**Kick-off: restaurant food delivery robot**

Restaurant chains want a robot that carries dishes from kitchen to table and empties back. They will own the machines, run them daily and pay for repairs, so downtime and spare parts matter to them. It is a middle-priced product, and we plan 1,500 a year.

**Carrying.** Three trays, 10 kg on each. Every tray needs a flat area of 280 x 340 mm and 160 mm of free height.

**Moving.** 1 m/s, ten hours on a charge. Fully loaded, it must climb 5 degree ramps and cross 7 mm door sills. It must turn round in a 700 mm aisle. Limits: 560 mm long and wide, 1.4 m tall, 60 kg empty.

**People around it.**
- It must detect legs and furniture over at least 220 degrees round its front, low objects close ahead, and table tops.
- Fully loaded on a level floor, it must stop within 0.5 m when the stop is struck, and hold on the ramp without power. It may restart only on a deliberate command.
- Staff must be able to free it and push it away without tools, even with a flat battery.

**Rough handling.** 150 N down on a tray's edge, 200 N on the stop, 100 N on the touch screen, and a 200 N knock on the back of the base. Spilled soup must not reach the electrics.

**Docking.** It uses our existing charging dock: contacts at 101 and 129 mm above the floor, the upper one positive, and an infrared beacon at 212 mm.

**Service.** Battery, fuses and plugs must be reachable with the robot standing on its wheels.

We assemble in-house. Our own shop and regular suppliers cover machining, casting, sheet metal, welding, extrusion, plastics and rubber moulding, thermoforming, printing, coating and electronics.

---

**What a loaded ramp asks of two wheels**

I budget 50.6 kg empty, so 80.6 kg full. On 5 degrees the slope pulls 69 N. Rolling resistance at 2% adds 16 N and a gain of 0.3 m/s² adds 24 N. Two driven 165 mm wheels then need 109 N / 2 x 0.0825 m = 4.5 N m each, and 116 rpm for 1 m/s.

A geared motor with a belt could do this, but it would fill the middle of the base, where the battery should lie low. I buy gearless hub motors instead: 5 N m rated, 15 N m peak. Their two 6003 bearings see about 150 N on the ramp, against a static rating of about 3 kN. Driving the wheels against each other turns the robot on the spot.

**Keeping the tyres pressed down**

Two drive wheels and four castors on a rigid frame would leave a tyre hanging at a sill. A plain spring on each wheel cures that, but it must be set for the full robot. At 135 N a tyre it takes 270 N off the castors of an empty robot that weighs only 496 N.

So each side gets a rocking arm, with the front castor ahead of its pivot and the drive wheel behind. The tyre's share follows the load. Full, the pivot carries about 240 N; 67/137 of that, plus the wheel's own weight and less the damper spring's share, leaves about 142 N on the tyre. Empty it is about 97 N. Pulling forward adds more.

The arm swings 5 degrees each way, which is 6 mm at the wheel. The rear castors stand directly under the frame. A nose roller 10 mm above the floor catches a forward pitch.

The arms are milled from 6061. Each turns on an 8 mm pin in two polymer bushes, in a bent steel clevis set by dowels. A steel cap presses on the flat of the motor axle and takes the torque.

**A base of flat steel**

A welded frame would need straightening before it could set the wheels' direction. I use two 4 mm laser-cut plates, at 86 and 260 mm height, joined by two bent 2 mm walls. Dowels locate them, and a damaged plate can be replaced. At 1,500 a year, cutting and bending need no stamping dies.

The walls stand 144 mm apart and hold the 142 mm wide battery. The power board hangs outside the right wall, the servo driver outside the left, and the navigation computer lies on a shelf above the battery.

**Three trays between two posts**

A single column behind the trays would leave their front edges over 400 mm away from it. Two posts beside the trays cut that lever to less than 230 mm. Each is a 25 x 50 x 2 mm steel tube. With 100 N on the screen, each carries 50 N x 891 mm at its foot, about 13 MPa.

Bent 3 mm brackets reach under each tray. For 10 kg the bending stress is 49 N x 55 mm / 186 mm³ = 15 MPa.

The trays are moulded in PC-ABS with ribs. A closed stainless hoop bonded between the ribs stiffens each one. Captive thumb screws let staff take a tray off.

**Seeing legs, bowls and table tops**

A lidar on the head would miss feet and chair legs. A slot right round the base would cut it in two. I hang the lidar from the deck at the front, in a slot 207 to 251 mm above the floor. The slot's back wall sweeps rearward 30 degrees a side, which leaves 245 degrees of view and closed space behind for cables.

One depth camera looks 35 degrees down through a window and sees the floor from 0.17 to 1.2 m ahead. A second looks 45 degrees up from a scoop below the slot, for table tops.

**Skins that shed soup**

The shells are ABS, 3 mm thick in general. Thermoforming needs cheaper tools, but it gives no inside bosses or lugs. At this volume injection moulds pay, and their bosses and ribs get draft.

Under the lowest tray a one-piece well closes the base. Foam tape shuts the seams that a spill crosses. Windows in the deck, beside the electrics, drain what still gets in.

**Stopping, and being pushed away**

Each motor has a spring-applied 4 N m brake, so the pair gives 8 / 0.0825 = 97 N at the floor. The stop cuts the drives and drops the brakes. A relay that holds itself has then dropped, and stays so after the cap is let up. Someone must hold the touch button for 2 s, then give a new start on the screen.

A paddle in the lidar slot lifts both brakes through two Bowden cables, without power. Its contact opens the run circuit, so the robot can't drive while the paddle holds its brakes off.

**Energy and leads**

The bought battery holds 25.6 V x 31.25 Ah = 800 Wh. Ten hours at an average of 64 W take 640 Wh, so it may age to 80% of its capacity; 25 Ah would do only while new. The bay is full in width and height, so the pack is 325 mm long, and it weighs 7.5 kg. Over 70 mm are left behind its sockets for the plugs and the bends of their leads.

Motor leads leave through the hollow axles and rise in slack loops, because the arms move. The left pillar carries the screen's power and data; the right one carries the stop and touch button leads. On the power board, plugs with different jobs don't fit each other's sockets.

**Building it, and opening it again**

Arms, motors and rear castors go onto the bottom plate first, then walls, front castors, battery and shelf. Most leads in the base are plugged from above before the deck closes it. Body plate, posts and lower body are built aside, set on spigots and screwed from below. Head, skins, base shells and trays follow.

For service, two screws free the rear shell of the standing robot. The fuses and the plugs of power board, servo driver and navigation computer then lie open. Four thumb screws, two on the dock bracket and two on the battery's chock, let the battery out rearward.

The front shell has lugs like the rear one's, on the deck and under the bottom plate. Screws from below would mean lifting the robot to change it. Four screws in the lidar slot free it, and it slides off forward from the plugs of the lidar and the two depth cameras.

**Check against the memo**

- Payload: met by the brackets. All 10 kg over one gives 98 N x 55 mm / 131 mm³ = 41 MPa across its row of holes, of 235 at yield. Long-term sag of the trays is to be tested.
- Tray area: met. The floor is 317 mm wide at its waist and about 386 mm long, and the rectangle clears its corners.
- Free height: met, 183 mm at the lowest point (over the thumb screws of the tray above) and 209 mm on the top tray.
- Speed: met by the motors, 1 m/s at 116 rpm, where 200 W at 5 N m mean 380 rpm. Braking and impact tests may set less for a full robot, on greasy floors and near people.
- Ramp: torque met. At 90 kg a steady climb takes (77 + 18) N / 2 x 0.0825 m = 3.9 of the 5 N m rated; gaining speed takes 5.0 for a moment, of 15 peak. Grip is to be tested; I estimate a needed friction of 0.39.
- Sill: to be tested. The roller clears 7 mm by 3 mm, but starting against the sill needs a friction of about 0.56. Greasy floors may not give that; the tyres then need more load or a softer tread. The foot of a ramp takes up about 9 of the roller's 10 mm.
- Ten hours: to be tested. At 80% capacity the battery still holds 800 x 0.8 = 640 Wh, which allows 64 W on average. Computers, screen, sensors and run circuit are rated at about 48 W together; whether 16 W cover driving, lights and losses is to be worked out.
- Size: met as drawn, 500 x 500 x 1272 mm. Tip rollers, nose roller and contact strip must share the 60 mm of length that is left. Whether they can is to be worked out; if not, ballast low in the base must bring the tip rollers in.
- Turning: met. The top tray's rear corners sweep a 553 mm circle. A base lengthened to 560 mm sweeps at most 2 x 310 = 620 mm, still within 700.
- Mass: met as drawn. The pieces add up to about 53.8 kg, over the 50.6 kg budget but below 60; the first robot must be weighed. That leaves 6.2 kg for the longer base, its rollers, the contact strip and any ballast. For the full robot I therefore take the limit, 60 + 30 = 90 kg.
- Detection: met for the angle, over 240 degrees once the paddle hides its part. Low objects and table tops are to be tested.
- Stopping: 90 kg x (1 m/s)² / (2 x 97 N) = 0.46 m, to be tested. That leaves relays and brakes only 0.04 s to drop. Braking takes about 40 N off each tyre, so it needs a friction near 0.5, which a greasy floor may not give. Where time or grip falls short, the controller holds it to a lower speed, found by braking tests.
- Holding on the ramp: met by the brakes, 97 against 77 N. Grip is to be tested.
- Deliberate restart: met by the relay that holds itself.
- Freeing by hand: met as to power and tools, by the paddle. Its hand force isn't shown, and its detent keeps the brakes off even on a ramp, where 77 N pull downhill. That force, and a paddle that springs back, are to be worked out.
- Tray edge, 150 N: to be tested; I expect about 4 mm of sag.
- Stop, 200 N: to be tested. Two posts in the head pass it to the steel crossbar.
- Screen, 100 N: missed. At 1.2 m height this push tips the empty robot. Tip rollers must catch it over 100 N x 1198 mm / 496 N = 242 mm behind its centre of mass as it then leans, on a base lengthened towards 560 mm. The screen's fixing is to be tested.
- Knock on the back: missed at the docking sensor, 212 mm up, where the dock bracket reaches 200 N x 121 mm / 81 mm³ = 300 MPa, over its yield of 235. It must be thicker, or the sensor sit back behind the shell. Level with the shell's screws it reaches 170 MPa, below yield. The shell and the bracket's two thumb screws are to be tested.
- Spills: to be tested. The deck's windows drain over the hub motors and brakes, which need a shield or proven seals.
- Dock: met as drawn, with contacts and receiver at the given heights and the upper contact positive. On the longer base the contacts must stay rearmost.
- Service: met. Behind the rear shell are the battery, the fuses and the plugs of power board, driver and navigation computer. Behind the front shell are the plugs at the two depth cameras and at the lidar, the last reached from beside its shield. The head's plugs lie under its top, the light boards' behind the skins.
- Price: not costed.

The arms have a price. A push of about 42 N from behind, 1 m up, lifts a wheel of the empty robot, which then leans onto its nose roller. Turning the arms round would help there, but the tyres would then lose load as they pull. The nose roller can't prevent that lift, but it must move forward so that a harder push doesn't tip the robot over it; how far, clear of a ramp's foot, is to be worked out. There is no contact bumper, so collision avoidance rests on the sensors. A contact strip round its front must open the run circuit; its place and depth are to be worked out with the longer base. The controller holds the speed near people to what impact tests allow.

The model that follows doesn't have the longer base, the tip rollers, the nose roller's new place, the contact strip, the thicker dock bracket or set-back sensor, or any ballast. All of them hold up its release.

design.py (build123d, millimetres) builds the pieces and their assembly, and ends with product, the parts list, where each made piece names the folder of its shop programs. Its other words: bodies: what moves as one, the first standing still; joins: how the copies of a body hold; joints: a tree, each at 0 in the pose drawn; stops: copies that meet at the end of a range; loops: pins that close a linkage; couples: gears, screws, belts and cables; rolls: how it runs on the floor; springs: their two ends; cables: drawn only; order: each copy with the way it comes from, and how far; show: about six seconds of the product at work; along: threaded on before the wire is fixed; carries: the load of its use; yearly: how many are made in a year; spec: the ratings, loads, sizes and flows of such a product; drives: what moves each axis; tools: tool points with their payload. Part 1 of 4:

FILE: design.py
"""Restaurant delivery robot: round base on two sprung hub motors, two pillars, three trays, head with screen.

It is drawn with its front toward -y and its left side toward +x, shells and chassis plates about the centre of the base on the floor.
STANCE then turns the whole robot to face -x.
"""
import math
from functools import cache

from build123d import *


SIDES = (1, -1)


def both(points):
    """The points and their mirror images in x."""
    return [(side * x, *rest) for side in SIDES for x, *rest in points]


def grid(dx, dy, x=0, y=0):
    """The corners of a dx by dy rectangle about x, y."""
    return [(x + i * dx / 2, y + j * dy / 2) for i in SIDES for j in SIDES]


# ---------------------------------------------------------------- sizes: shells
SEAM = 0.6
LAP, LAP_PLAY, LAP_BEVEL = 3, 0.2, 20  # the rear shell's tongues lie in rebates of the front shell; their bevels lead in a shell that is 2 mm too wide
NICK_ZS, NICK_DEPTH = (60, 280), 0.7  # short grooves behind the upright seams
WALL, DRAFT, LEAST_DRAFT = 3, 1, 0.6
ROOT_R = WALL / 2  # inside corners between moulded walls
LEAST_SHUT = 3  # lean of an edge along which a mould's halves shut on each other
GATE_FLAT = 1  # taken off a sloping rim where its gate is cut
BASE_R, SKIRT_Z, WAIST_Z, PILLAR_Z = 250, 30, 301, 461
SLOT_Z0, SLOT_Z1 = 207, 251
VEE_Y, VEE_ANGLE = -159, 30  # apex and sweep of the lidar slot's back wall, which leaves 245 degrees of view
OVAL_W, OVAL_H, OVAL_T, OVAL_Z, OVAL_STEP, OVAL_LEDGE = 54, 28, 1.5, 272, 39, 3
PUPIL_D, PUPIL_X, PUPIL_DEPTH = 18, 12, 0.3  # two round fields of the window
SCOOP_Z, SCOOP_SLOPE, SCOOP_FLAT, SCOOP_R = 177, 45, 70, 60
EYE_D, EYE_XS, EYE_UP = 9, (-28, 3, 28), 12  # the ranging bar's three holes, up the slope of the scoop
PINHOLE_D, PINHOLE_Z = 4, 152
SHOULDER_R, SHOULDER_Z, SHOULDER_WALL = 243.5, 350, 3.3  # the lower body draws in above SHOULDER_Z
GRILLE_Z, GRILLE_HOLE, GRILLE_STEP, GRILLE_RINGS = 340, 2.4, 6.5, 4  # speaker holes on the right side
VENT_Y, VENT_Z, VENT_HOLE, VENT_STEP = 32, 992, 2, 4.6  # round field of holes in each liner
# Well, from the pillar to the middle: edge x, edge z, floor x, floor z
WELL_ROWS = [(212, 461, 185, 461), (209.5, 438, 183.5, 441), (204.5, 414, 179.5, 422), (197, 389, 173, 403), (186, 365, 163, 386), (170, 348, 150, 374),
             (148, 338, 133, 366), (122, 333, 111, 363), (93, 331, 86, 362), (62, 330, 58, 362), (31, 330, 29, 362), (0, 330, 0, 362)]
WELL_MAT = (200, 205, 60, 0.8)  # shallow standing area: width, length, corner, depth
BADGE, BADGE_Y = (62, 18), -228  # sunk field on the well's front slope
# Pillar: z, front y, rear y, and the skin's rear corner (along y, along x)
PILLAR_ROWS = [(461, -120, 120, 17, 9.5), (556, -106, 116, 13, 13), (651, -96, 117, 9, 16), (746, -87, 120, 6, 18), (841, -79, 124, 4.5, 20),
               (936, -71, 128, 3.5, 21), (1031, -63, 133, 3, 21), (1126, -55, 137, 3, 21), (1221, -47, 141, 3, 21)]
PILLAR_CAP = [(0, 0, 0), (9, 1.6, 0.3), (17, 6.5, 1.5), (23, 14.5, 4.5), (26, 25, 10)]  # rounded top: rise, shorter at each end, thinner
LINER_X, SPLIT_X, SPLIT_LEAN = 185, 212, 0.008  # inner face; the plane on which skin and liner meet
FLARES, FLARE_BLEND, SKIN_NOSE = (22, 27), 24, 17  # the black bands at front and rear; the skin's front bevel
GROOVE_Z, GROOVE_Y, GROOVE_L = 1233, 62, 120
CEILING_Z, CORNER_R = 1123, 35
HEAD_Y, HEAD_Z, HEAD_RISE = -94, 1137, 0.14  # the seam between pan and top rises to the rear
TEMPLE_X, TEMPLE_W = 188, 1.2  # a groove runs over each end of the head
# Head: x, front y, rear y, top z, brow (height of the front blend)
HEAD_ROWS = [(0, -94, 188, 1268, 15), (30, -94, 188, 1268, 15), (60, -94, 188, 1268, 15), (90, -93.7, 187, 1268, 15), (120, -91, 182, 1268, 17),
             (145, -83, 174, 1264, 22), (170, -72, 164, 1255, 28), (195, -61, 151, 1247, 34), (220, -52, 138, 1246, 34)]
SCREEN_W, SCREEN_H, SCREEN_Y, SCREEN_Z, FACE_LEAN = 178, 106, -83, 1198, 11
FACE_EDGE = [(0, 64), (135, 64, 60), (178, 42, 4), (122, -55, 40), (0, -58, 1500)]  # half of the groove round the face, about the screen's middle
NAPE_Y, NAPE_Z, NAPE_LEAN = 187, 1184, 20  # flat at the back of the head
PANEL_Y, PANEL_Z, PANEL_L, PANEL_W = 48, 1267, 166, 56  # sunk panel on top of the head
TOUCH_Y, STOP_Y, SKY_Y = -10, 50, 102  # touch button, stop switch and camera in that panel
STOP_CAP, STOP_CORNER, STOP_PROUD, STOP_STROKE, STOP_FLANGE = (50, 48, 7), 12, 5, 3, 2  # pressed home, the cap still stands 1 above the head
STOP_Z = PANEL_Z + STOP_PROUD - STOP_CAP[2] - STOP_STROKE - STOP_FLANGE
TRAY_Z, TRAY_PITCH, TRAY_Y, TRAY_SHIFT, TRAYS = 508, 203, 11, 14, 3
TRAY_RIM, TRAY_RIM_R, TRAY_SKIRT, TRAY_DEPTH, TRAY_SLOPE, RIB_T, RIB_PITCH, RIB_RING = 5, 3, 7, 13, 25, 1.9, 25, 45
HOOP, HOOP_R, HOOP_TUBE, HOOP_WALL, HOOP_EDGE, HOOP_GAP, HOOP_START = (275, 350), 35, 10, 1, 1.5, 0.5, 80  # closed stainless hoop between the ribs, by its centre line
TRAY_SCREW_L, TRAY_SCREW_NECK, INSERT_L, KEEPER_D, KEEPER_T = 12, 2.8, 4, 9, 0.8  # captive screws: a threaded washer keeps each in its bracket
# Half outlines from front to rear: x, y, corner radius
TRAY_EDGE = [(0, -214, 710), (176, -194, 66), (210, -130, 9), (184, -121, 6), (184, 194, 64), (0, 214, 710)]
TRAY_DISH = [(0, -203, 700), (173, -184, 56), (173, -118, 35), (164, -94, 35), (164, 74, 35), (173, 98, 35), (173, 184, 54), (0, 203, 700)]
LIGHT_L, LIGHT_H, LIGHT_UP, LIGHT_Y, LIGHT_SHIFT = 93, 20, 34, 1, 11
DOCK_EYE_Z, DOCK_EYE_D, CONTACT_ZS = 212, 20, (101, 129)  # docking sensor and charging contacts at the rear
CONTACT_L, CONTACT_W, CONTACT_T, CONTACT_PITCH, CONTACT_TAP, CONTACT_DRILL = 40, 12, 10, 24, 6, 7.5
SWITCH_ALONG, SWITCH_D, BUTTON_D = 127, 19, 22  # the power switch sits in the slot's right wall
VEE_SCREWS, COVER, PORT = (188, 260), (88, 34, 1.5), (52, 22)  # the left pair also holds the cover of a service port
RELEASE_Z, RELEASE_SLIT = 234, (46, 9)  # the brake release's paddle stands out of the slot's right wall, between its two screws
REAR_SCREWS, CUP_D = both([(50, 160)]), 9  # sunk beside the docking panel

# ---------------------------------------------------------------- sizes: chassis and frame
CLEAR = {3: 3.4, 4: 4.5, 5: 5.5, 6: 6.6, 10: 10.5}  # clearance holes
DOWEL_D, DOWEL_L, DOWEL_PRESS, DOWEL_FIT, DOWEL_SLIP = 4, 8, 3.98, 4.03, 4.25  # ISO 2338, and its holes: reamed tight, reamed free, cut
THIN, THICK = 2, 2.5  # bent steel; the inside radius is one thickness
CLINCH_HOLE, RIVNUTS, RIVNUT_L = 5.4, {4: (6, 8), 5: (7, 9)}, 10  # M4 self-clinching nuts; hole and head of countersunk rivet nuts
PLATE_R, PLATE_Z, PLATE_T, PLATE_CHAMFER = 243, 86, 4, 0.4
DECK_Z, DECK_T = 260, 4
POST_D, POST_H, POST_TAP, POST_DRILL, SPIGOT_D, SPIGOT_H, SPIGOT_LEAD, SPIGOT_PLAY = 20, 34, 13, 16, 10, 3, 0.8, 0.3
FLOOR_Z, DECK_TOP = PLATE_Z + PLATE_T, DECK_Z + DECK_T
BODY_Z = DECK_TOP + POST_H
BODY_TOP = BODY_Z + PLATE_T
POSTS, DRIVER_WAY_D = both([(154, -105), (154, 126)]), 18
BAY_X, FLANGE, WALL_FRONT, WALL_STEP, WALL_REAR = 72, 26, -198, (-92, 198), 200  # the walls of the battery bay step down under the lidar slot
WALL_FEET = both([(BAY_X + 16, y) for y in (-122, -55, 55, 130)])
WALL_HEADS = both([(BAY_X + 16, y) for y in (-80, -12, 85, 188)])
WALL_DOWELS, DECK_DOWELS = both([(BAY_X + 16, y) for y in (-102, 110)]), [(side * (BAY_X + 16), y) for side, y in zip(SIDES, (-62, 135))]
BAY_PLAY = 0.4  # on each side of strap and shelf
LEG_X = BAY_X - BAY_PLAY
BATTERY, BATTERY_Y = (142, 325, 104), -11.5
STRAP_Z, STRAP_H, STRAP_LEG = 135, 56, 24
STRAP_SCREWS = [(15, dz) for dz in (-18, 18)]  # from the battery's end, and from the strap's middle
CHOCK, CHOCK_SCREWS = (120, 52, 50), both([(45, 191)])  # the angle behind the battery: width, foot, height
SHELF_Z, SHELF_Y, SHELF_LIP = 200, (-30, 198), 22
SHELF_SCREWS = [(y, SHELF_Z + 14) for y in (13, 190)]
COMPUTER, COMPUTER_Y, DRIVER, DRIVER_Y, DRIVER_Z, CASE_HOLES = (108, 100, 36), 125, (108, 90, 30), 130, 188, (120, 70)
BOARD, BOARD_Y, BOARD_Z, BOARD_HOLE, PCB_T, PCB_R = (160, 120), 102, 190, 3.2, 1.6, 3
STANDOFF_D, STANDOFF_H = 4.2, 8
BOARD_SCREWS, MAIN_FUSE, FUSE_PEG = grid(150, 110) + [(-8, 36), (-8, -10)], (-33, -40), 2.4
# Sockets of the power board; only those with the same job take the same plug
SOCKETS = {"battery": (-55, -40), "drives": (58, -40), "charge": (-72, -8), "computer": (-72, 40), "signal": (-72, 20), "head": (-30, 52), "stop": (-16, 52), "touch": (-2, 52),
           "left lights": (13, 52), "right lights": (28, 52), "release": (43, 52), "switch": (58, 52), "enable": (73, 38), "left brake": (73, 24), "right brake": (73, 10)}
WALL_WAY, WALL_WAY_D, DECK_WAYS, DECK_WAY_D, MOTOR_WAY = (-50, 228), 28, both([(123, 168)]), 40, 40  # cable ways
LUGS, LUG_W, LUG_PLAY = both([(62, 226), (160, 169)]), 18, 0.4  # of the rear shell; the front shell's mirror them
LIDAR_Y, LIDAR_D, LIDAR_H, LIDAR_HOLES, LIDAR_GAP = -175, 76, 47, (40, 28), 1.5
LIDAR_WAY_R = LIDAR_D / 2 + LIDAR_GAP
LIDAR_SOCKET, SHIELD_Y, SHIELD_W, SHIELD_Z, SHIELD_SCREWS = 10, -127, 90, 196, both([(35, -139)])
ANTENNA = (40, 12, 1)
TAG_T, TAG_X, TAG_L = 0.8, 4.7, 9  # angled ring terminals of the charging leads
TIE_UP, TIE_ZS, MOTOR_TIES = 5, (420, 800, 1100), {1: (0, 178), -1: (-20, 168)}  # cable ties: height of the leads over the mount, and places
BOWDEN_R, BOWDEN_Y = 40, 75  # the brakes' release cables: radius of their bends, and where they rise behind the axle
BOWDEN_X, BOWDEN_SLANT, BOWDEN_TIE_X, BOWDEN_DIP_YS = 180, 9, 110, (62, 36)  # the left one comes up here, crosses the deck aslant, and dips through the other window
CAMERA, CAMERA_Y, CAMERA_Z, CAMERA_DIP = (60, 12, 18), -229.5, 285, 35  # it looks down, and sees the floor from 0.17 to 1.2 m ahead of the skirt
CAMERA_SCREWS, CAMERA_FEET = both([(20, 0)]), both([(32, -202)])
NOSE_Y, NOSE_W, RANGER_DEPTH, RANGER_SCREWS, RANGER_LEAD = -238.5, 72, 17, both([(14, 0)]), -20
DOCK_Y, DOCK_W, DOCK_FOOT_W, DOCK_FEET, INSULATOR_T = 235, 72, 118, both([(25, 216)]), 5
CONTACT_Z, CONTACT_HOLES = sum(CONTACT_ZS) / 2, [(k * CONTACT_PITCH / 2, 0) for k in (-1, 0, 1)]
INSULATOR_SCREWS, DOCK_EYE_SCREWS = grid(54, 56, 0, CONTACT_Z + 20), both([(17, 0)])
VEE_FEET = [(sum(VEE_SCREWS) / 2 + ds, 19) for ds in (-25, 25)]  # along the slot's wall, and behind it
UPRIGHT_X, UPRIGHT_Y, TUBE, TUBE_WALL, TUBE_R, UPRIGHT_TOP, FOOT_T = 205, TRAY_Y + TRAY_SHIFT, (25, 50), 2, 4, 1226, 5
UPRIGHT_Z = BODY_TOP + FOOT_T
FOOT_EDGE, FOOT_SCREWS = [(172, -33, 6), (237, -33, 6), (237, 57, 6), (226, 83, 6), (172, 83, 6)], [(186, -19), (222, -19), (186, 69), (214, 69)]
FOOT_DOWELS = [(204, -24), (200, 74)]
BRACKET_T, BRACKET_REACH, BRACKET_W, BRACKET_LEG, BRACKET_DROP, BRACKET_SPAN = 3, 76, 124, 32, 20, 104
BRACKET_GAP, TAPE_W = 1, 10  # round a bracket in the liner, and the tape that fills it
TRAY_SCREWS = grid(12 * RIB_PITCH, 3 * RIB_PITCH)
INSERT_UP = TRAY_SCREW_L - BRACKET_T - INSERT_L  # below the insert there is room for the thread of a loosened screw
BAR_Z, BAR_W, BAR_DROP = 1230, 90, 20
UPRIGHT_SCREW_ZS = [TRAY_Z + k * TRAY_PITCH - TRAY_DEPTH - BRACKET_DROP for k in range(TRAYS)] + [BAR_Z - BAR_DROP]
TOWERS, TOWER_STEP = grid(240, 56, 0, UPRIGHT_Y), 10  # the long bosses in the head have stepped holes
STOP_POSTS, REST_X, REST_GAP = both([(36, 56)]), 58, 0.3
SPEAKER_SCREWS = [(38, GRILLE_Z + dz) for dz in (-12, 12)]
WELL_BOSS_R, WELL_BOSS_ANGLES, WELL_BOSS_Z = 228, (18, -18, 162, -162), 326
SKIN_SCREW_ZS, SKIN_SCREW_IN, SKIN_BOSS_X, SEAT_T = (TRAY_Z - 1, TRAY_Z + TRAY_PITCH - 1, 1021), 21, 211, 2.5
SKIN_TOP_SCREW = (UPRIGHT_Y, 1185)  # through the upright, from inside the head
LIGHT_BOARD, LIGHT_X, LIGHT_SCREW, LIGHT_HOLE, LIGHT_SOCKET, LIGHT_PROUD, LENS_T, LENS_ROOT_R = (128, 24), 193, 52, 2.7, 60, 1.5, 1.5, 1
SCREEN_DEPTH, SCREEN_HANG_Z, SCREEN_HANGERS, PANEL_PC_Y = 11, 1246, both([(60, -44)]), -4
SCREEN_SCREWS, PANEL_PC_SCREWS = grid(150, 56, 0, PANEL_PC_Y), grid(80, 50, 0, PANEL_PC_Y)
SOCKET_OUT, TAP_DEPTH, BARREL_L, BUTTON_DEPTH = 5, 6.5, 12, 22  # of the bought units
# Sockets of the bought cases: x, end (-1 front, 1 rear), height
COMPUTER_SOCKETS = {"speaker": (-42, 1, 22), "ranger": (-25, 1, 22), "lidar": (-8, 1, 22), "antenna": (8, 1, 22), "camera": (25, 1, 22), "head": (42, 1, 22),
                    "supply": (-42, 1, 10), "signal": (-25, 1, 10), "dock": (0, 1, 10), "battery": (25, 1, 10), "can": (42, 1, 10)}
DRIVER_SOCKETS = {"supply": (-45, -1, 19), "right": (-24, -1, 19), "enable": (-4, -1, 10), "left": (18, -1, 19), "can": (-12, 1, 19)}
BATTERY_SOCKETS = {"power": (-6, 86), "data": (25, 76)}  # on its rear end: x, height

# ---------------------------------------------------------------- sizes: running gear
WHEEL_D, WHEEL_W, WHEEL_X = 165, 50, 190
AXLE_Z = WHEEL_D / 2
AXLE_D, AXLE_FLAT, BEARING_D, BEARING_W, BEARING_ZS = 17, 7, 35, 10, (-23, 10)  # 6003 bearings
STATOR_R, MAGNET_R, DRUM_R, STACK, SLOTS, POLES = 52, 55.5, 62, 26, 27, 30
BRAKE_R, BRAKE_L = 42, 18  # on the motor's inner side
LEVER_R, LEVER_T, LEVER_Z, STAY_Y, STAY_T = 54, 3, 9, 26, 4  # its release lever, from the brake's back, and a stay on either side for the cable's sheath
RELEASE_D, RELEASE_H, RELEASE_BACK, RELEASE_HOLES = 32, 38, 46, both([(9, 0)])  # the release hangs from the deck, that far behind the slot's wall
PADDLE, PADDLE_SWING, PADDLE_DRUM_R, OUTLET_L, OUTLET_DZ = (62, 8, 6), 36, 12, 24, 4  # its paddle winds in both cables
# Each arm rocks on its pivot, with the front castor ahead and the drive wheel trailing; the rear castors stand under the frame.
# So each tyre's load grows with the payload (97 N empty, 142 N full) and with its own pull: from rest, a 7 mm sill takes a friction of 0.56.
# The castors stay down under 60 N on the empty robot's screen, and at 2 m/s2 either way; the nose roller catches a push of over 40 N from behind
ARM_X, ARM_W, PIVOT_Y, PIVOT_Z, ARM_SWING = 127, 30, -70, 112, 5  # 9 mm each way between the tyre and the castors' plane
CLEVIS_GAP, CLEVIS_L, CLEVIS_H, CLEVIS_PITCH = 32.4, 36, 22, 22
PIVOT_CLEVIS_L, PIVOT_DOWEL_PITCH, DOWEL_SLOT_L = 56, 42, 5
PIN_D, PIN_PLAY, PIN_HEAD, PIN_GROOVE, PIN_TAIL, BUSH_D, BUSH_L = 8, 0.04, (12, 2.5), (7, 0.95), 3, 10, 10  # groove to DIN 6799
PIN_GRIP = CLEVIS_GAP + 2 * THICK + 0.6
# The damper slopes down and forward under the lidar slot, and its spring presses the arm's castor end down
DAMPER_Y, DAMPER_RUN, DAMPER_RISE, DAMPER_STROKE, DAMPER_SEAT, SPRING_L = 0, 120, 90, 5.2, 17, 66
DAMPER_L, DAMPER_TOP, DAMPER_FOOT_Y = math.hypot(DAMPER_RUN, DAMPER_RISE), DECK_Z - CLEVIS_H, DAMPER_Y - DAMPER_RUN
ARM_TOP = DAMPER_TOP - DAMPER_RISE - CLEVIS_H
CAP_L, CAP_T, CAP_SCREWS, CAP_GAP, ARM_TAP, ARM_DRILL = 46, 10, grid(16, 30), 0.5, 11.5, 14
CASTOR_X, CASTOR_FRONT, CASTOR_REAR, CASTOR_D, CASTOR_W, CASTOR_TRAIL = 102, -154, 160, 65, 50, 17  # they clear the skirt at any swivel and swing
CASTORS, REAR_CASTORS = both([(CASTOR_X, CASTOR_FRONT), (CASTOR_X, CASTOR_REAR)]), both([(CASTOR_X, CASTOR_REAR)])
BLOCK_W, BLOCK_T, BLOCK_ENDS = 30, 15, (-12, ARM_X + ARM_W / 2 - CASTOR_X)  # carries a front castor, about its stem
BLOCK_SCREWS, TAIL_Z = [(ARM_X - CASTOR_X + end * 7, 0) for end in SIDES], PLATE_Z + BLOCK_T - AXLE_Z
# Arm, about the wheel's axis: y, z, corner radius
ARM_HEEL, ARM_TIP = 22, CASTOR_FRONT - BLOCK_W / 2
ARM_EDGE = [(-ARM_HEEL, CAP_GAP - AXLE_FLAT, 2), (ARM_HEEL, CAP_GAP - AXLE_FLAT, 2), (ARM_HEEL, ARM_TOP - AXLE_Z, 25), (ARM_TIP, ARM_TOP - AXLE_Z, 10), (ARM_TIP, TAIL_Z, 2),
            (-ARM_HEEL, TAIL_Z, 10)]
ROLLER_Y, ROLLER_Z, ROLLER_D, ROLLER_W = -218, 30, 40, 26  # 10 clear of the floor: a 7 mm sill and the foot of a 5 degree ramp pass under it
SPACER, ROLLER_HOLES = (64, 30, 25), (48, 17)
ROLLER_SCREWS = grid(*ROLLER_HOLES, 0, ROLLER_Y)


# ---------------------------------------------------------------- drawing aids
UP = (Align.CENTER, Align.CENTER, Align.MIN)
DOWN = (Align.CENTER, Align.CENTER, Align.MAX)


def sin(degrees):
    return math.sin(math.radians(degrees))


def cos(degrees):
    return math.cos(math.radians(degrees))


def tan(degrees):
    return math.tan(math.radians(degrees))


def whole(half):
    """An outline from its half, which starts and ends on x = 0."""
    return half + [(-x, *rest) for x, *rest in half[-2:0:-1]]


def rounded(corners):
    """A face inside the corners (x, y) or (x, y, radius)."""
    points, ends, edges = [Vector(*c[:2]) for c in corners], [], []
    for k, here in enumerate(points):
        radius = corners[k][2] if len(corners[k]) > 2 else 0
        back, on = (points[k - 1] - here).normalized(), (points[(k + 1) % len(points)] - here).normalized()
        half = back.get_angle(on) / 2
        ends.append((here + back * radius / tan(half), here + on * radius / tan(half)))
        if radius:
            edges.append(Edge.make_three_point_arc(ends[k][0], here + (back + on).normalized() * (radius / sin(half) - radius), ends[k][1]))
    edges += [Edge.make_line(ends[k - 1][1], ends[k][0]) for k in range(len(ends)) if (ends[k - 1][1] - ends[k][0]).length > 1e-6]
    face = Face(Wire(edges))
    return face if face.normal_at().Z > 0 else -face


def arch(corners, blends, wall=0, shift=(0, 0, 0)):
    """A shell's section: a line through the corners, each inner one blended over (before, after), closed just beyond its chord.
    With a wall, the section of the room inside."""
    points = [Vector(c) + Vector(shift) for c in corners]
    ways = [(b - a).normalized() for a, b in zip(points, points[1:])]
    normal = ways[0].cross(points[-1] - points[0]).normalized()
    inward = [normal.cross(way) * wall for way in ways]
    past = 1.5 + 2 * wall
    start = at = points[0] + inward[0] - ways[0] * past
    edges = []
    for k, (before, after) in enumerate(blends):
        a, b = points[k + 1] - ways[k] * before + inward[k], points[k + 1] + ways[k + 1] * after + inward[k + 1]
        if (a - at).length > 1e-6:
            edges.append(Edge.make_line(at, a))
        edges.append(Edge.make_bezier(a, points[k + 1] + (inward[k] + inward[k + 1]) / (1 + ways[k].dot(ways[k + 1])), b))
        at = b
    end = points[-1] + inward[-1] + ways[-1] * past
    return Face(Wire([*edges, Edge.make_line(at, end), Edge.make_line(end, start)]))


def radial(angle, z, r=BASE_R):
    """The plane that touches the base at that angle from the front; its z points outward."""
    return Plane((r * sin(angle), -r * cos(angle), z), x_dir=(cos(angle), sin(angle), 0), z_dir=(sin(angle), -cos(angle), 0))


def vee(side):
    """The back wall of the lidar slot on that side, from its apex; z points outward."""
    return Plane((0, VEE_Y, (SLOT_Z0 + SLOT_Z1) / 2), x_dir=(cos(VEE_ANGLE), side * sin(VEE_ANGLE), 0), z_dir=(side * sin(VEE_ANGLE), -cos(VEE_ANGLE), 0))


def strut(side, along=0):
    """The plane across that side's damper, so far up from its lower eye."""
    return Plane((side * ARM_X, DAMPER_FOOT_Y, DAMPER_TOP - DAMPER_RISE), x_dir=(1, 0, 0), z_dir=(0, DAMPER_RUN, DAMPER_RISE)).offset(along)


SPLIT = Plane((SPLIT_X, 0, PILLAR_Z), x_dir=(0, 1, 0), z_dir=(1, 0, -SPLIT_LEAN))
SPLIT_RIGHT = Plane((-SPLIT_X, 0, PILLAR_Z), x_dir=(0, -1, 0), z_dir=(-1, 0, -SPLIT_LEAN))
HEAD_SEAM = Plane((0, HEAD_Y, HEAD_Z), x_dir=(1, 0, 0), z_dir=(0, -HEAD_RISE, 1))
FACE = Plane((0, SCREEN_Y, SCREEN_Z), x_dir=(1, 0, 0), z_dir=(0, -cos(FACE_LEAN), sin(FACE_LEAN)))
NAPE = Plane((0, NAPE_Y, NAPE_Z), x_dir=(-1, 0, 0), z_dir=(0, cos(NAPE_LEAN), sin(NAPE_LEAN)))
SCOOP = Plane((0, EYE_UP * cos(SCOOP_SLOPE) - BASE_R, SCOOP_Z + EYE_UP * sin(SCOOP_SLOPE)), x_dir=(1, 0, 0), z_dir=(0, -sin(SCOOP_SLOPE), cos(SCOOP_SLOPE)))
SIGHT = Plane((0, CAMERA_Y, CAMERA_Z), x_dir=(1, 0, 0), z_dir=(0, -cos(CAMERA_DIP), -sin(CAMERA_DIP)))
# Power board and servo driver hang outside the bay's right and left wall, under the closed middle of the deck
BOARD_SEAT = Plane((-BAY_X - STANDOFF_H, BOARD_Y, BOARD_Z), x_dir=(0, -1, 0), z_dir=(-1, 0, 0))
DRIVER_SEAT = Plane((BAY_X + STANDOFF_H, DRIVER_Y, DRIVER_Z), x_dir=(0, 0, -1), z_dir=(1, 0, 0))
PORT_SEAT = Plane(vee(1).location * Pos(sum(VEE_SCREWS) / 2, 0, 0))
RELEASE_SEAT = Plane(vee(-1).location * Pos(-sum(VEE_SCREWS) / 2, RELEASE_Z - vee(-1).origin.Z, 0))
RELEASE = RELEASE_SEAT.offset(-RELEASE_BACK).origin
RELEASE_SCREWS = [(RELEASE.X + x, RELEASE.Y + y) for x, y in RELEASE_HOLES]
OVALS = [radial(k * OVAL_STEP, OVAL_Z) for k in (0, 1, -1, 2, -2)]
LEVELS = [(TRAY_Y + k * TRAY_SHIFT, TRAY_Z + k * TRAY_PITCH) for k in range(TRAYS)]
LIGHTS = [(LIGHT_Y + k * LIGHT_SHIFT, z + LIGHT_UP) for k, (_, z) in enumerate(LEVELS)]


# ---------------------------------------------------------------- the skin: outer bodies, or with a wall the room inside
def edges_between(some, others):
    """The edges in which some faces meet the others."""
    theirs = [edge for face in others for edge in face.edges()]
    return [edge for face in some for edge in face.edges() if any(edge.is_same(other) for other in theirs)]


def base_hollows(wall):
    """The lidar slot and the scoop."""
    reach = BASE_R + 20
    with BuildPart() as slot:
        with BuildSketch(Plane.YZ):
            closing = [(y, (y + BASE_R) * tan(LEAST_DRAFT) - wall) for y in (-reach, 10)]
            add(rounded([(y, SLOT_Z0 + c) for y, c in closing] + [(y, SLOT_Z1 - c) for y, c in closing[::-1]]))
        extrude(amount=reach, both=True)
        with BuildSketch():
            apex = VEE_Y + wall / cos(VEE_ANGLE)
            add(rounded(whole([(0, apex), (reach - 1, apex + (reach - 1) * tan(VEE_ANGLE)), (reach - 1, -reach - 1), (0, -reach - 2)])))
        extrude(amount=WAIST_Z, mode=Mode.INTERSECT)
        back = [face for side in SIDES for face in slot.faces().filter_by(vee(side))]
        floor, *_, ceiling = slot.faces().sort_by(Axis.Z)
        fillet(edges_between(back, [floor, ceiling]), ROOT_R + wall)
    with BuildPart() as scoop:
        with BuildSketch(Plane(SCOOP.origin, x_dir=(-1, 0, 0), z_dir=SCOOP.y_dir).offset(-20)):
            with Locations((0, SCOOP_R)):
                SlotCenterToCenter(SCOOP_FLAT, 2 * (SCOOP_R + wall))
        extrude(amount=70)
        split(bisect_by=Plane.XY.offset(SLOT_Z0 + 10), keep=Keep.BOTTOM)
    return [slot.part, scoop.part]


@cache
def base_body(wall=0):
    """The drum of the base with the lidar slot and the scoop."""
    with BuildPart() as drum:
        with Locations((0, 0, SKIRT_Z - wall)):
            Cylinder(BASE_R - wall, WAIST_Z - SEAM - SKIRT_Z + 2 * wall, align=UP)
        add(base_hollows(wall), mode=Mode.SUBTRACT)
    return drum.part


def base_room():
    """The room inside the base, rounded where slot and scoop meet the drum and each other."""
    with BuildPart() as part:
        add(base_body(WALL))
        drum = part.faces().sort_by(SortBy.AREA)[-1]
        floor = part.faces().filter_by(Axis((0, 0, 0), (0, -sin(LEAST_DRAFT), cos(LEAST_DRAFT)))).sort_by_distance((0, VEE_Y, SLOT_Z0))[0]
        scoop = [face for face in part.faces().filter_by_position(Axis.Z, SCOOP_Z, SLOT_Z0 - WALL) if not face.is_same(drum)]
        fillet([*drum.inner_wires().edges(), *edges_between(scoop, [floor])], ROOT_R)
    return part.part


@cache
def shoulder_body(wall=0):
    """The lower body before its openings are cut."""
    with BuildPart() as part:
        with BuildSketch(Plane.YZ):
            with BuildLine():
                low, high = WAIST_Z + SEAM - wall, PILLAR_Z - SEAM + wall / 10
                side = Line((BASE_R - wall, low), (BASE_R - wall - (SHOULDER_Z - low) * tan(LEAST_DRAFT), SHOULDER_Z))
                TangentArc(side @ 1, (SHOULDER_R - wall, high), tangent=side % 1)
                Polyline((SHOULDER_R - wall, high), (0, high), (0, low), side @ 0)
            make_face()
        revolve(axis=Axis.Z)
    return part.part


@cache
def opening(grow=0):
    """The U-shaped opening through the lower body, from front to rear."""
    half = [(SPLIT_X + 1.5, PILLAR_Z + 23)] + [row[:2] for row in WELL_ROWS]
    line = Edge.make_spline([Vector(p) for p in half + [(-x, z) for x, z in half[-2::-1]]])
    with BuildPart() as part:
        with BuildSketch(Plane.XZ):
            with BuildLine():
                edge = Spline([line @ (k / 40) + (line % (k / 40)).rotate(Axis.Z, 90) * grow for k in range(41)])
                Polyline(edge @ 0, edge @ 0 + (5, 80), edge @ 1 + (-5, 80), edge @ 1)
            make_face()
        extrude(amount=BASE_R + 80, both=True)
    return part.part


def band(front, rear, apex, along, wall=0, shift=0, flares=FLARES):
    """A section of the black lining from its front edge to its rear edge, bulging to the apex (x, z); the lining runs on in the direction along."""
    front, rear, along = Vector(front), Vector(rear), Vector(along)
    normal = (rear - front).cross(Vector(apex[0], (front.Y + rear.Y) / 2, apex[1]) - front)
    knees = [Vector(apex[0], y, apex[1]) for y in (front.Y + flares[0], rear.Y - flares[1])]
    knees = [k - along * ((k - front).dot(normal) / along.dot(normal)) for k in knees]
    blends = [((knees[0] - front).length * 0.45, FLARE_BLEND), (FLARE_BLEND, (knees[1] - rear).length * 0.45)]
    return arch([front, *knees, rear], blends, wall, along * shift)


@cache
def well_body(wall=0):
    rows = WELL_ROWS + [(-x, z, -floor_x, floor_z) for x, z, floor_x, floor_z in WELL_ROWS[-2::-1]]
    sections = []
    for x, z, *floor in rows:
        y = max(point.Y for point, _ in shoulder_body().find_intersection_points(Axis((x, 0, min(z, PILLAR_Z - 1)), (0, 1, 0))))
        along = (0, 0, 1) if z == PILLAR_Z else Vector(floor[1] - z, 0, x - floor[0]).normalized()
        sections.append(band((x, -y, z), (x, y, z), floor, along, wall, (wall / 3 - SEAM) * (z == PILLAR_Z)))
    with BuildPart() as part:
        loft(sections)
    return part.part


def split_x(z):
    return SPLIT_X + (z - PILLAR_Z) * SPLIT_LEAN


def pillar_edge(z, end):
    """The point at height z on the pillar's front (1) or rear (2) edge."""
    low, high = next((a, b) for a, b in zip(PILLAR_ROWS, PILLAR_ROWS[1:]) if z <= b[0])
    return Vector(split_x(z), low[end] + (high[end] - low[end]) * (z - low[0]) / (high[0] - low[0]), z)


def seam_z(y):
    return HEAD_Z + (y - HEAD_Y) * HEAD_RISE


def corner(angle):
    """Apex and direction of the lining, that far round the corner from pillar to ceiling."""
    return (LINER_X - CORNER_R * (1 - cos(angle)), CEILING_Z - CORNER_R * (1 - sin(angle))), (-sin(angle), 0, cos(angle))


MITRE = [pillar_edge(seam_z(pillar_edge(HEAD_Z, end).Y), end) for end in (1, 2)]  # where liner, pan, head top and skin meet


@cache
def liner_body(wall=0):
    spring_z = CEILING_Z - CORNER_R
    level = lambda z, shift=0: band(pillar_edge(z, 1), pillar_edge(z, 2), (LINER_X, z), (0, 0, 1), wall, shift)
    bend = lambda angle, shift=0: band(*(pillar_edge(spring_z + (tip.Z - spring_z) * angle / 45, end) for end, tip in zip((1, 2), MITRE)), *corner(angle), wall, shift)
    with BuildPart() as part:
        loft([level(PILLAR_Z, -wall / 3), *(level(row[0]) for row in PILLAR_ROWS[1:7]), level(spring_z)])
        loft([level(spring_z), bend(15), bend(30), bend(45, wall / 3 - SEAM / 2)])
    return part.part


@cache
def skin_body(wall=0):
    def section(z, front, rear, along, out, thinner=0, droop=0):
        edge, share = split_x(z), 0.18
        knee = edge + out - thinner
        crown = (2 * (SHOULDER_R - thinner) - (1 - share) * knee) / (1 + share)
        flat = [(edge, front), (knee, front + SKIN_NOSE), (crown, (front + rear) / 2), (knee, rear - along), (edge, rear)]
        points = [Vector(x, y, z - droop * (x - edge)) for x, y in flat]
        a, b, c, d = ((q - p).length for p, q in zip(points, points[1:]))
        return arch(points, [(0.8 * a, share * b), ((1 - share) * b, (1 - share) * c), (share * c, 0.8 * d)], wall)

    z, front, rear, along, out = PILLAR_ROWS[-1]
    height = PILLAR_CAP[-1][0]
    with BuildPart() as part:
        loft([section(PILLAR_Z - wall / 3, *PILLAR_ROWS[0][1:]), *(section(*row) for row in PILLAR_ROWS[1:])])
        loft([section(z + rise * (1 - wall / height), front + less, rear - less, along, out, thinner, tan(4) * rise / height) for rise, less, thinner in PILLAR_CAP])
    return part.part


@cache
def pan_body(wall=0):
    def section(side, front, rear, apex, along, shift=0):
        flares = (10 + (FLARES[0] - 10) * (front[0] / MITRE[0].X) ** 4, rear[1] - MITRE[1].Y + FLARES[1])
        front, rear = ((side * p[0], p[1], p[2]) for p in (front, rear))
        return band(front, rear, (side * apex[0], apex[1]), (side * along[0], 0, along[2]), wall, shift, flares)

    rows = []
    for (x, front, rear, *_), angle in zip(HEAD_ROWS, (0, 0, 0, 0, 0, 0, 90, 66)):
        apex = corner(angle) if angle else ((0.9 * x, CEILING_Z), (-1, 0, 0))
        rows.append(((x, front, seam_z(front)), (x, rear, seam_z(rear)), *apex))
    rows.append((*map(tuple, MITRE), *corner(45), SEAM / 2 - wall / 3))
    with BuildPart() as part:
        loft([section(-1, *row) for row in rows[:0:-1]] + [section(1, *row) for row in rows])
    return part.part


@cache
def head_body(wall=0):
    sections = []
    for x, front, rear, top, brow in [(-x, *rest) for x, *rest in HEAD_ROWS[:0:-1]] + HEAD_ROWS:
        out = (abs(x) / HEAD_ROWS[-1][0]) ** 6  # 0 in the middle, 1 at the pillars
        x += math.copysign(wall / 3, x) * (out == 1)
        points = [(x, front, seam_z(front)), (x, front + 2.5 + 4 * out, top), (x, rear - 2, top), (x, rear, seam_z(rear))]
        sections.append(arch(points, [(brow, 52 - 24 * out), (56 - 28 * out, 24)], wall))
    with BuildPart() as part:
        loft(sections)
        split(bisect_by=FACE.offset(-wall), keep=Keep.BOTTOM)
        split(bisect_by=NAPE.offset(-wall), keep=Keep.BOTTOM)
    return part.part


@cache
def tray_body(wall=0):
    """A tray about the middle of its floor."""
    with BuildPart() as part:
        with BuildSketch(Plane.XY.offset(-TRAY_SKIRT)):
            add(rounded(whole(TRAY_EDGE)))
            if wall:
                offset(amount=-wall)
        extrude(amount=TRAY_SKIRT + TRAY_RIM - wall, taper=TRAY_SLOPE)
        with BuildSketch(Plane.XY.offset(TRAY_RIM - wall)):
            add(rounded(whole(TRAY_DISH)))
            if wall:
                offset(amount=wall * tan(22.5))
        extrude(amount=-TRAY_RIM, taper=45, mode=Mode.SUBTRACT)
        _, floor, rim = part.faces().filter_by(Plane.XY).sort_by(Axis.Z)
        fillet(rim.edges(), max(TRAY_RIM_R - wall, ROOT_R))
        fillet(floor.edges(), ROOT_R + wall)
    return part.part


# ---------------------------------------------------------------- moulded pieces
def peg(start, way, d, length, draft=DRAFT):
    """A drafted boss or core pin: d across at its start, and wider along the way (narrower if the draft is negative)."""
    return Solid.make_cone(d / 2, d / 2 + length * tan(draft), length, Plane(start, z_dir=way))


def far_wall(start, way, room):
    """How far the room's wall lies from the start along the way, and the plane that touches it there."""
    point, normal = max(room.find_intersection_points(Axis(start, way)), key=lambda hit: hit[0].dot(Vector(way)))
    return (point - Vector(start)).length, Plane(point, z_dir=normal)


def boss(start, way, d, room):
    """A boss from its free end at the start into the shell's wall."""
    depth, wall = far_wall(start, way, room)
    return peg(start, way, d, depth + 2 * d, LEAST_DRAFT).split(wall.offset(-0.5), Keep.BOTTOM)


def pilot(start, way, d, room):
    """The hole of a boss, cored from the start down to the shell's wall."""
    return peg(Vector(start) - Vector(way), way, d + 0.1, far_wall(start, way, room)[0] + 1.5, -LEAST_DRAFT)


def gate_flat(part):
    """Trims the rearmost edge of the piece in hand for its gate."""
    split(bisect_by=Plane.XZ.offset(GATE_FLAT - part.bounding_box().max.Y))


def lugs(top, end):
    """Drafted lugs of a base shell (end: 1 rear, -1 front) that reach under a plate."""
    with BuildPart() as part:
        for x, y in LUGS:
            edge = math.sqrt(PLATE_R ** 2 - (abs(x) - LUG_W / 2) ** 2)
            for along in (y - 7, BASE_R):
                high, low, half = top + (along - edge) * tan(LEAST_DRAFT), top - WALL - (along - y - 3) * tan(LEAST_DRAFT), LUG_W / 2 + (along - edge) * tan(2)
                with BuildSketch(Plane.XZ.offset(-end * along)):
                    add(rounded([(x - half, low), (x + half, low), (x + half, high), (x - half, high)]))
            loft(ruled=True)
            with Locations((x, end * (y - 7), top)):  # lead-in
                Box(LUG_W, 2, 2, rotation=(45, 0, 0), mode=Mode.SUBTRACT)
        Cylinder(BASE_R - WALL + 1, WAIST_Z, align=UP, mode=Mode.INTERSECT)
    return part.part


def grille(hole, step):
    """A round field of holes."""
    with BuildSketch() as field:
        Circle(hole / 2)
        for k in range(1, GRILLE_RINGS + 1):
            with PolarLocations(k * step, 6 * k):
                Circle(hole / 2)
    return field.sketch


def lidar_way():
    """What the front shell leaves free to slide on past the lidar."""
    with BuildPart() as part:
        with BuildSketch(Plane.XY.offset(SLOT_Z0 + 4)):
            r, nose = LIDAR_WAY_R, LIDAR_D / 2
            mouth = nose + 3 * r * tan(LEAST_SHUT)
            add(rounded([(nose, LIDAR_Y - r, r), (mouth, LIDAR_Y + 2 * r), (-mouth, LIDAR_Y + 2 * r), (-nose, LIDAR_Y - r, r)]))
        extrude(amount=LIDAR_H)
    return part.part


def lap_flank(rear, play):
    """Rear and front end of the bevel on a tongue or in a rebate, which lies so far outside the lap's middle."""
    return [(BASE_R - WALL / 2 + play + (y + LAP / 2) * tan(LAP_BEVEL), y) for y in (rear, rear - LAP)]


def rebates():
    """What the front shell leaves free for the rear shell's tongues."""
    flank = lap_flank(-SEAM / 2, LAP_PLAY / 2)
    with BuildPart() as part:
        with BuildSketch():
            add(rounded(flank + [(-x, y) for x, y in flank[::-1]]))
        extrude(amount=WAIST_Z)
    return part.part


def oval_plug(grow, bevel=0):
    """An oval on the front of the base, from the floor of its recess outward."""
    with BuildPart() as part:
        with BuildSketch(OVALS[0].offset(-2 * OVAL_T)):
            SlotOverall(OVAL_W + 2 * grow, OVAL_H + 2 * grow)
        extrude(amount=2 * OVAL_T + 0.5, taper=-bevel)
        Cylinder(BASE_R - OVAL_T, WAIST_Z, align=UP, mode=Mode.SUBTRACT)
    return part.part


# Holes of the front shell that are drilled in a jig: plane, place, diameter
FRONT_DRILLED = ([(SCOOP, (x, 0), EYE_D) for x in EYE_XS] + [(vee(-1), (-SWITCH_ALONG, 0), SWITCH_D + 0.5)]
                 + [(vee(side), (side * s, 0), CLEAR[4]) for side in SIDES for s in VEE_SCREWS])


def make_front_shell(drilled=True):
    with BuildPart() as part:
        add(base_body())
        add(base_room(), mode=Mode.SUBTRACT)
        split(bisect_by=Plane.XZ.offset(SEAM / 2))
        add(lidar_way(), mode=Mode.SUBTRACT)
        with Locations(*[Rot(0, 0, k * OVAL_STEP) for k in range(-2, 3)]):
            add(oval_plug(0.15, OVAL_STEP + 2), mode=Mode.SUBTRACT)
        with BuildSketch(OVALS[0]):
            SlotOverall(OVAL_W - 2 * OVAL_LEDGE, OVAL_H - 2 * OVAL_LEDGE)
            with Locations((0, PINHOLE_Z - OVAL_Z)):
                Circle(PINHOLE_D / 2)
        extrude(amount=2 * WALL, both=True, mode=Mode.SUBTRACT)
        for seat, size in ((PORT_SEAT, PORT), (RELEASE_SEAT, RELEASE_SLIT)):
            with BuildSketch(seat):
                RectangleRounded(*size, 3)
            extrude(amount=2 * WALL, dir=(0, 1, 0), both=True, mode=Mode.SUBTRACT)
        add(rebates(), mode=Mode.SUBTRACT)
        add(lugs(PLATE_Z - LUG_PLAY, -1))
        add(lugs(DECK_TOP, -1).mirror(Plane.XY.offset(DECK_TOP)))
        for plane, place, d in FRONT_DRILLED * drilled:
            with Locations(plane.location * Pos(*place)):
                Cylinder(d / 2, 2 * WALL + 4, mode=Mode.SUBTRACT)
    return part.part


def make_rear_shell():
    """Its lugs slide onto the deck and under the bottom plate, and two screws hold it from behind: it comes off the standing robot."""
    with BuildPart() as panel:  # sunk docking panel
        with BuildSketch(radial(180, 0).offset(1)):
            with Locations((0, CONTACT_Z)):
                RectangleRounded(68, 80, 10)
            with Locations((0, (CONTACT_Z + DOCK_EYE_Z) / 2)):
                SlotCenterToCenter(DOCK_EYE_Z - CONTACT_Z, 42, rotation=90)
        extrude(amount=-10)
        Cylinder(BASE_R - 0.7, WAIST_Z, align=UP, mode=Mode.SUBTRACT)
    with BuildPart() as part:
        add(base_body())
        add(base_body(WALL), mode=Mode.SUBTRACT)
        split(bisect_by=Plane.XZ.offset(-SEAM / 2), keep=Keep.BOTTOM)
        add(panel.part, mode=Mode.SUBTRACT)
        with BuildSketch(radial(180, 0)):
            with Locations(*[(0, z) for z in CONTACT_ZS]):
                SlotOverall(CONTACT_L + 2, CONTACT_W + 2)
            with Locations((0, DOCK_EYE_Z)):
                Circle(DOCK_EYE_D / 2 + 1)
        extrude(amount=-10, mode=Mode.SUBTRACT)
        add(lugs(PLATE_Z - LUG_PLAY, 1))
        add(lugs(DECK_TOP, 1).mirror(Plane.XY.offset(DECK_TOP)))
        with BuildSketch(Plane.XY.offset(SKIRT_Z + 1)):  # tongues
            flank = lap_flank(SEAM / 2, -LAP_PLAY / 2)
            back = [(BASE_R - WALL + LAP_PLAY / 4, y) for _, y in flank[::-1]]
            add([rounded([(side * x, y) for x, y in flank + back]) for side in SIDES])
        extrude(amount=WAIST_Z - SKIRT_Z - 3)
        add([peg((side * (BASE_R + 1 - NICK_DEPTH), 0, z), (0, 1, 0), 2, 30, LEAST_DRAFT) for side in SIDES for z in NICK_ZS], mode=Mode.SUBTRACT)
        add([boss((x, DOCK_Y, z), (0, 1, 0), CUP_D + 4, base_body(1)) for x, z in REAR_SCREWS])
        add([peg((x, DOCK_Y + SEAT_T, z), (0, 1, 0), CUP_D, 15, LEAST_DRAFT) for x, z in REAR_SCREWS], mode=Mode.SUBTRACT)
        holes(Plane.XZ.offset(-DOCK_Y), REAR_SCREWS, 5, 2 * SEAT_T)
    return part.part


def make_oval():
    """A blank, curved like the base."""
    with BuildPart() as part:
        add(oval_plug(0))
        Cylinder(BASE_R, WAIST_Z, align=UP, mode=Mode.INTERSECT)
    return part.part


def make_window():
    with BuildPart() as pupils:
        add([peg((side * PUPIL_X, WALL - BASE_R, OVAL_Z), (0, -1, 0), PUPIL_D, 2 * WALL) for side in SIDES])
        Cylinder(BASE_R - PUPIL_DEPTH, WAIST_Z, align=UP, mode=Mode.SUBTRACT)
    with BuildPart() as part:
        add(make_oval())
        add(pupils.part, mode=Mode.SUBTRACT)
    return part.part


WELL_BOSSES = [tuple(radial(angle, 0, WELL_BOSS_R).origin)[:2] for angle in WELL_BOSS_ANGLES]

def make_lower_body():
    height = WELL_BOSS_Z - BODY_TOP
    with BuildPart() as part:
        add(shoulder_body())
        add(shoulder_body(SHOULDER_WALL), mode=Mode.SUBTRACT)
        add(opening(SEAM / 2), mode=Mode.SUBTRACT)
        for angle, (x, y) in zip(WELL_BOSS_ANGLES, WELL_BOSSES):
            add(peg((x, y, BODY_TOP), (0, 0, 1), 9.5, height))
            with BuildSketch(radial(angle, BODY_TOP, WELL_BOSS_R)):  # rib from the boss to the wall
                add(rounded([(-0.9, 0), (0.9, 0), (1.1, height), (-1.1, height)]))
            extrude(amount=BASE_R - WELL_BOSS_R - WALL + 0.5)
            add(peg((x, y, WELL_BOSS_Z), (0, 0, -1), CLEAR[4], height, LEAST_DRAFT), mode=Mode.SUBTRACT)
        with BuildSketch(radial(-90, GRILLE_Z)):  # speaker holes
            add(grille(GRILLE_HOLE, GRILLE_STEP))
        extrude(amount=-10, mode=Mode.SUBTRACT)
    return part.part


@cache
def make_well():
    width, length, radius, depth = WELL_MAT
    with BuildPart() as badge:
        with BuildSketch(Plane.XY.offset(WELL_ROWS[-1][1])):
            with Locations((0, BADGE_Y)):
                RectangleRounded(*BADGE, 2)
        extrude(amount=40, taper=-DRAFT)
        add(well_body(SEAM), mode=Mode.SUBTRACT)
    with BuildPart() as part:
        add(well_body())
        add(badge.solids().sort_by(Axis.Z)[-1], mode=Mode.SUBTRACT)
        add(well_body(WALL), mode=Mode.SUBTRACT)
        add(opening(-SEAM / 2), mode=Mode.INTERSECT)
        for x, y in WELL_BOSSES:
            add(boss((x, y, WELL_BOSS_Z), (0, 0, 1), 7.8, well_body(1)))
            add(pilot((x, y, WELL_BOSS_Z), (0, 0, 1), 3.1, well_body(WALL)), mode=Mode.SUBTRACT)
        with BuildSketch(Plane.XY.offset(WELL_ROWS[-1][3] - depth)):
            RectangleRounded(width, length, radius)
        extrude(amount=WALL, taper=-45, mode=Mode.SUBTRACT)
        gate_flat(part.part)
    return part.part


SKIN_SCREWS = [(pillar_edge(z, end).Y + inward * SKIN_SCREW_IN, z) for z in SKIN_SCREW_ZS for end, inward in ((1, 1), (2, -1))]
LINER_SCREWS = [(y + end * BRACKET_SPAN / 2, z - TRAY_DEPTH - BRACKET_DROP) for y, z in LEVELS for end in SIDES]
LIGHT_SCREWS = [(y + end * LIGHT_SCREW, z) for y, z in LIGHTS for end in SIDES]


@cache
def make_skin_left():
    with BuildPart() as groove:
        with BuildSketch(Plane.YZ.offset(SHOULDER_R - 16)):
            with Locations((GROOVE_Y, GROOVE_Z)):
                SlotOverall(GROOVE_L, 2.5)
        extrude(amount=20)
        add(skin_body(1), mode=Mode.SUBTRACT)
    with BuildPart() as part:
        add(skin_body())
        add(skin_body(WALL), mode=Mode.SUBTRACT)
        split(bisect_by=SPLIT.offset(SEAM / 2))
        add(groove.part, mode=Mode.SUBTRACT)
        starts = [(SKIN_BOSS_X, y, z) for y, z in SKIN_SCREWS] + [(UPRIGHT_X + TUBE[0], *SKIN_TOP_SCREW)]
        add([boss(start, (1, 0, 0), 6.4, skin_body(1)) for start in starts])
        add([pilot(start, (1, 0, 0), 2.3, skin_body(WALL)) for start in starts], mode=Mode.SUBTRACT)
    return part.part


def make_skin_right():
    with BuildPart() as part:
        mirror(make_skin_left(), about=Plane.YZ)
    return part.part


@cache
def make_liner_left():
    inward = (-1, 0, 0)
    with BuildPart() as part:
        add(liner_body())
        add(liner_body(WALL), mode=Mode.SUBTRACT)
        split(bisect_by=SPLIT.offset(-SEAM / 2), keep=Keep.BOTTOM)
        for x, d, hole, places in ((UPRIGHT_X - BRACKET_T, 7.8, 3.1, LINER_SCREWS), (LIGHT_X, 5, 1.7, LIGHT_SCREWS)):
            add([boss((x, y, z), inward, d, liner_body(1)) for y, z in places])
            add([pilot((x, y, z), inward, hole, liner_body(WALL)) for y, z in places], mode=Mode.SUBTRACT)
        add([boss((SKIN_BOSS_X, y, z), inward, 10.4, liner_body(1)) for y, z in SKIN_SCREWS])
        add([peg((SKIN_BOSS_X - SEAT_T, y, z), inward, 6.4, 25, LEAST_DRAFT) for y, z in SKIN_SCREWS], mode=Mode.SUBTRACT)
        with BuildSketch(Plane.YZ.offset(LINER_X - 1)):
            with Locations(*SKIN_SCREWS):
                Circle(CLEAR[3] / 2)
            with Locations(*LIGHTS):
                SlotOverall(LIGHT_L + 0.4, LIGHT_H + 0.4)
            with Locations(*[(y, z - TRAY_DEPTH - BRACKET_T / 2) for y, z in LEVELS]):  # the tray brackets pass here
                RectangleRounded(BRACKET_W + 2 * BRACKET_GAP, BRACKET_T + 2 * BRACKET_GAP, BRACKET_GAP)
            with Locations((VENT_Y, VENT_Z)):
                add(grille(VENT_HOLE, VENT_STEP))
        extrude(amount=SKIN_BOSS_X - LINER_X + 2, mode=Mode.SUBTRACT)
    return part.part


def make_liner_right():
    with BuildPart() as part:
        mirror(make_liner_left(), about=Plane.YZ)
    return part.part


def make_head_pan():
    seat, back = BAR_Z - THICK, FACE.offset(-SCREEN_DEPTH - THIN - REST_GAP)
    with BuildPart() as rests:  # two gussets back the screen bracket's lower edge
        for side in SIDES:
            for down, thick, long in ((80, 2.2, 48), (28, 1.1, 6)):
                with BuildSketch(Plane(back.from_local_coords((side * REST_X, -down, 0)))):
                    add(rounded([(-thick / 2, 0), (thick / 2, 0), (thick / 2, long), (-thick / 2, long)]))
            loft(ruled=True)
    with BuildPart() as part:
        add(pan_body())
        add(pan_body(WALL), mode=Mode.SUBTRACT)
        split(bisect_by=HEAD_SEAM.offset(-SEAM / 2), keep=Keep.BOTTOM)
        add([*(rests.part & pan_body(1)).solids(), *(rest.split(HEAD_SEAM) for rest in rests.solids())])
        add([boss((x, y, seat), (0, 0, -1), 13, pan_body(1)) for x, y in TOWERS])
        add([peg((x, y, seat - SEAT_T), (0, 0, -1), 9, seat - CEILING_Z, LEAST_DRAFT) for x, y in TOWERS], mode=Mode.SUBTRACT)
        with Locations(*[(x, y, seat) for x, y in TOWERS]):
            Cylinder(CLEAR[4] / 2, 4 * SEAT_T, mode=Mode.SUBTRACT)
        gate_flat(part.part)
    return part.part


def stop_pocket(wall, top):
    """The pocket for the stop switch's cap, up to that height; with a wall, its outside."""
    with BuildPart() as part:
        with BuildSketch(Plane.XY.offset(STOP_Z - wall)):
            with Locations((0, STOP_Y)):
                RectangleRounded(*(size + 2 * (SEAM + wall) for size in STOP_CAP[:2]), STOP_CORNER + SEAM + wall)
        extrude(amount=top - STOP_Z + wall, taper=-DRAFT)
        fillet(part.edges().group_by(Axis.Z)[0], SEAT_T / 2 + wall)
    return part.part


def head_room():
    """The room inside the head top, rounded where face, nape and the stop switch's pocket meet the roof."""
    with BuildPart() as part:
        add(head_body(WALL))
        fillet([edge for plane in (FACE, NAPE) for edge in part.faces().filter_by(plane).edges()], ROOT_R)
        add(stop_pocket(SEAT_T, PANEL_Z - 1), mode=Mode.SUBTRACT)
        fillet([edge for face in part.faces() for edge in face.inner_wires().edges()], SEAT_T / 2)
    return part.part


def face_prism(grow):
    """All that lies ahead of the face's outline, and a little way behind it."""
    with BuildPart() as part:
        with BuildSketch(FACE):
            add(rounded(whole(FACE_EDGE)))
            offset(amount=grow)
        extrude(amount=40, dir=(0, 1, 0), both=True)
    return part.part


def make_head_top():
    with BuildPart() as grooves:
        add(face_prism(TEMPLE_W / 2))
        add(face_prism(-TEMPLE_W / 2), mode=Mode.SUBTRACT)
        with Locations(*both([(TEMPLE_X, 0, CEILING_Z)])):
            Box(TEMPLE_W, 2 * BASE_R, PANEL_Z - CEILING_Z, align=UP)
        add(head_body(SEAM), mode=Mode.SUBTRACT)
    with BuildPart() as part:
        add(head_body())
        add(grooves.part, mode=Mode.SUBTRACT)
        add(head_room(), mode=Mode.SUBTRACT)
        split(bisect_by=HEAD_SEAM.offset(SEAM / 2))
        for plane in (SPLIT, SPLIT_RIGHT):
            split(bisect_by=plane.offset(-SEAM / 2), keep=Keep.BOTTOM)
        for places, z, step in ((TOWERS, BAR_Z, TOWER_STEP), (SCREEN_HANGERS, SCREEN_HANG_Z, 0)):
            add([boss((x, y, z), (0, 0, 1), 7.8, head_body(1)) for x, y in places])
            add([pilot((x, y, z + step), (0, 0, 1), 3.1, head_body(WALL)) for x, y in places], mode=Mode.SUBTRACT)
        add([peg((x, y, BAR_Z + TOWER_STEP), (0, 0, -1), 4.2, TOWER_STEP) for x, y in TOWERS], mode=Mode.SUBTRACT)
        for x, y in STOP_POSTS:  # these carry a blow on the stop switch down to the crossbar
            add(boss((x, y, BAR_Z), (0, 0, 1), 11.4, head_body(1)))
            add(pilot((x, y, BAR_Z), (0, 0, 1), 8.6, head_body(WALL)), mode=Mode.SUBTRACT)
        with BuildSketch(FACE.offset(-WALL / 2)):
            RectangleRounded(SCREEN_W + SEAM, SCREEN_H + 2 * SEAM, 1.7)
        extrude(amount=WALL + 1, dir=(0, 1, 0), both=True, mode=Mode.SUBTRACT)
        with BuildSketch(Plane.XY.offset(PANEL_Z)):
            with Locations((0, PANEL_Y)):
                RectangleRounded(PANEL_W, PANEL_L, 22)
        extrude(amount=WALL, taper=-20, mode=Mode.SUBTRACT)
        add(stop_pocket(0, PANEL_Z + 1), mode=Mode.SUBTRACT)
        with Locations((0, TOUCH_Y, PANEL_Z), (0, STOP_Y, STOP_Z), (0, SKY_Y, PANEL_Z)):
            Cylinder(BUTTON_D / 2 + 0.15, 10, mode=Mode.SUBTRACT)  # 22.3 mm panel holes to IEC 60947-5-1
    return part.part


def make_tray():
    tip = RIB_T / 2 - (TRAY_DEPTH - WALL) * tan(DRAFT)
    rib = [(-tip, -TRAY_DEPTH), (tip, -TRAY_DEPTH), (RIB_T / 2, -2), (-RIB_T / 2, -2)]
    with BuildPart() as channel:  # for the hoop
        for side, mode in ((1, Mode.ADD), (-1, Mode.SUBTRACT)):
            out = side * (HOOP_TUBE / 2 + HOOP_GAP)
            with BuildSketch(Plane.XY.offset(-2)):
                RectangleRounded(*(size + 2 * out for size in HOOP), HOOP_R + out)
            extrude(amount=-TRAY_DEPTH, taper=-side * 2 * DRAFT, mode=mode)
    with BuildPart() as ribs:
        for plane, count in ((Plane.XZ, 13), (Plane.YZ, 14)):
            with BuildSketch(plane):
                with GridLocations(RIB_PITCH, 0, count, 1):
                    add(rounded(rib))
            extrude(amount=BASE_R, both=True)
        add(turned([(RIB_RING + r, z) for r, z in rib]))
        with BuildSketch(Plane.XY.offset(-2.5)):  # the ribs run out toward the rim
            add(rounded(whole(TRAY_DISH)))
            offset(amount=-TRAY_RIM)
        extrude(amount=-TRAY_DEPTH, taper=50, mode=Mode.INTERSECT)
        add(channel.part, mode=Mode.SUBTRACT)
    with BuildPart() as part:
        add(tray_body())
        add(tray_body(WALL), mode=Mode.SUBTRACT)
        add(ribs.part)
        add([peg((x, y, -TRAY_DEPTH), (0, 0, 1), 10, TRAY_DEPTH - 2) for x, y in TRAY_SCREWS])
        with Locations(*[(x, y, -TRAY_DEPTH) for x, y in TRAY_SCREWS]):
            Cylinder(2.5, TRAY_DEPTH - WALL, align=UP, mode=Mode.SUBTRACT)  # for M4 heat-set inserts
        for d, depth in ((5.6, INSERT_UP), (KEEPER_D + 3, KEEPER_T)):  # room for the screw's thread, and for its washer
            add([peg((x, y, depth - TRAY_DEPTH), (0, 0, -1), d, depth) for x, y in TRAY_SCREWS], mode=Mode.SUBTRACT)
        gate_flat(part.part)
    return part.part
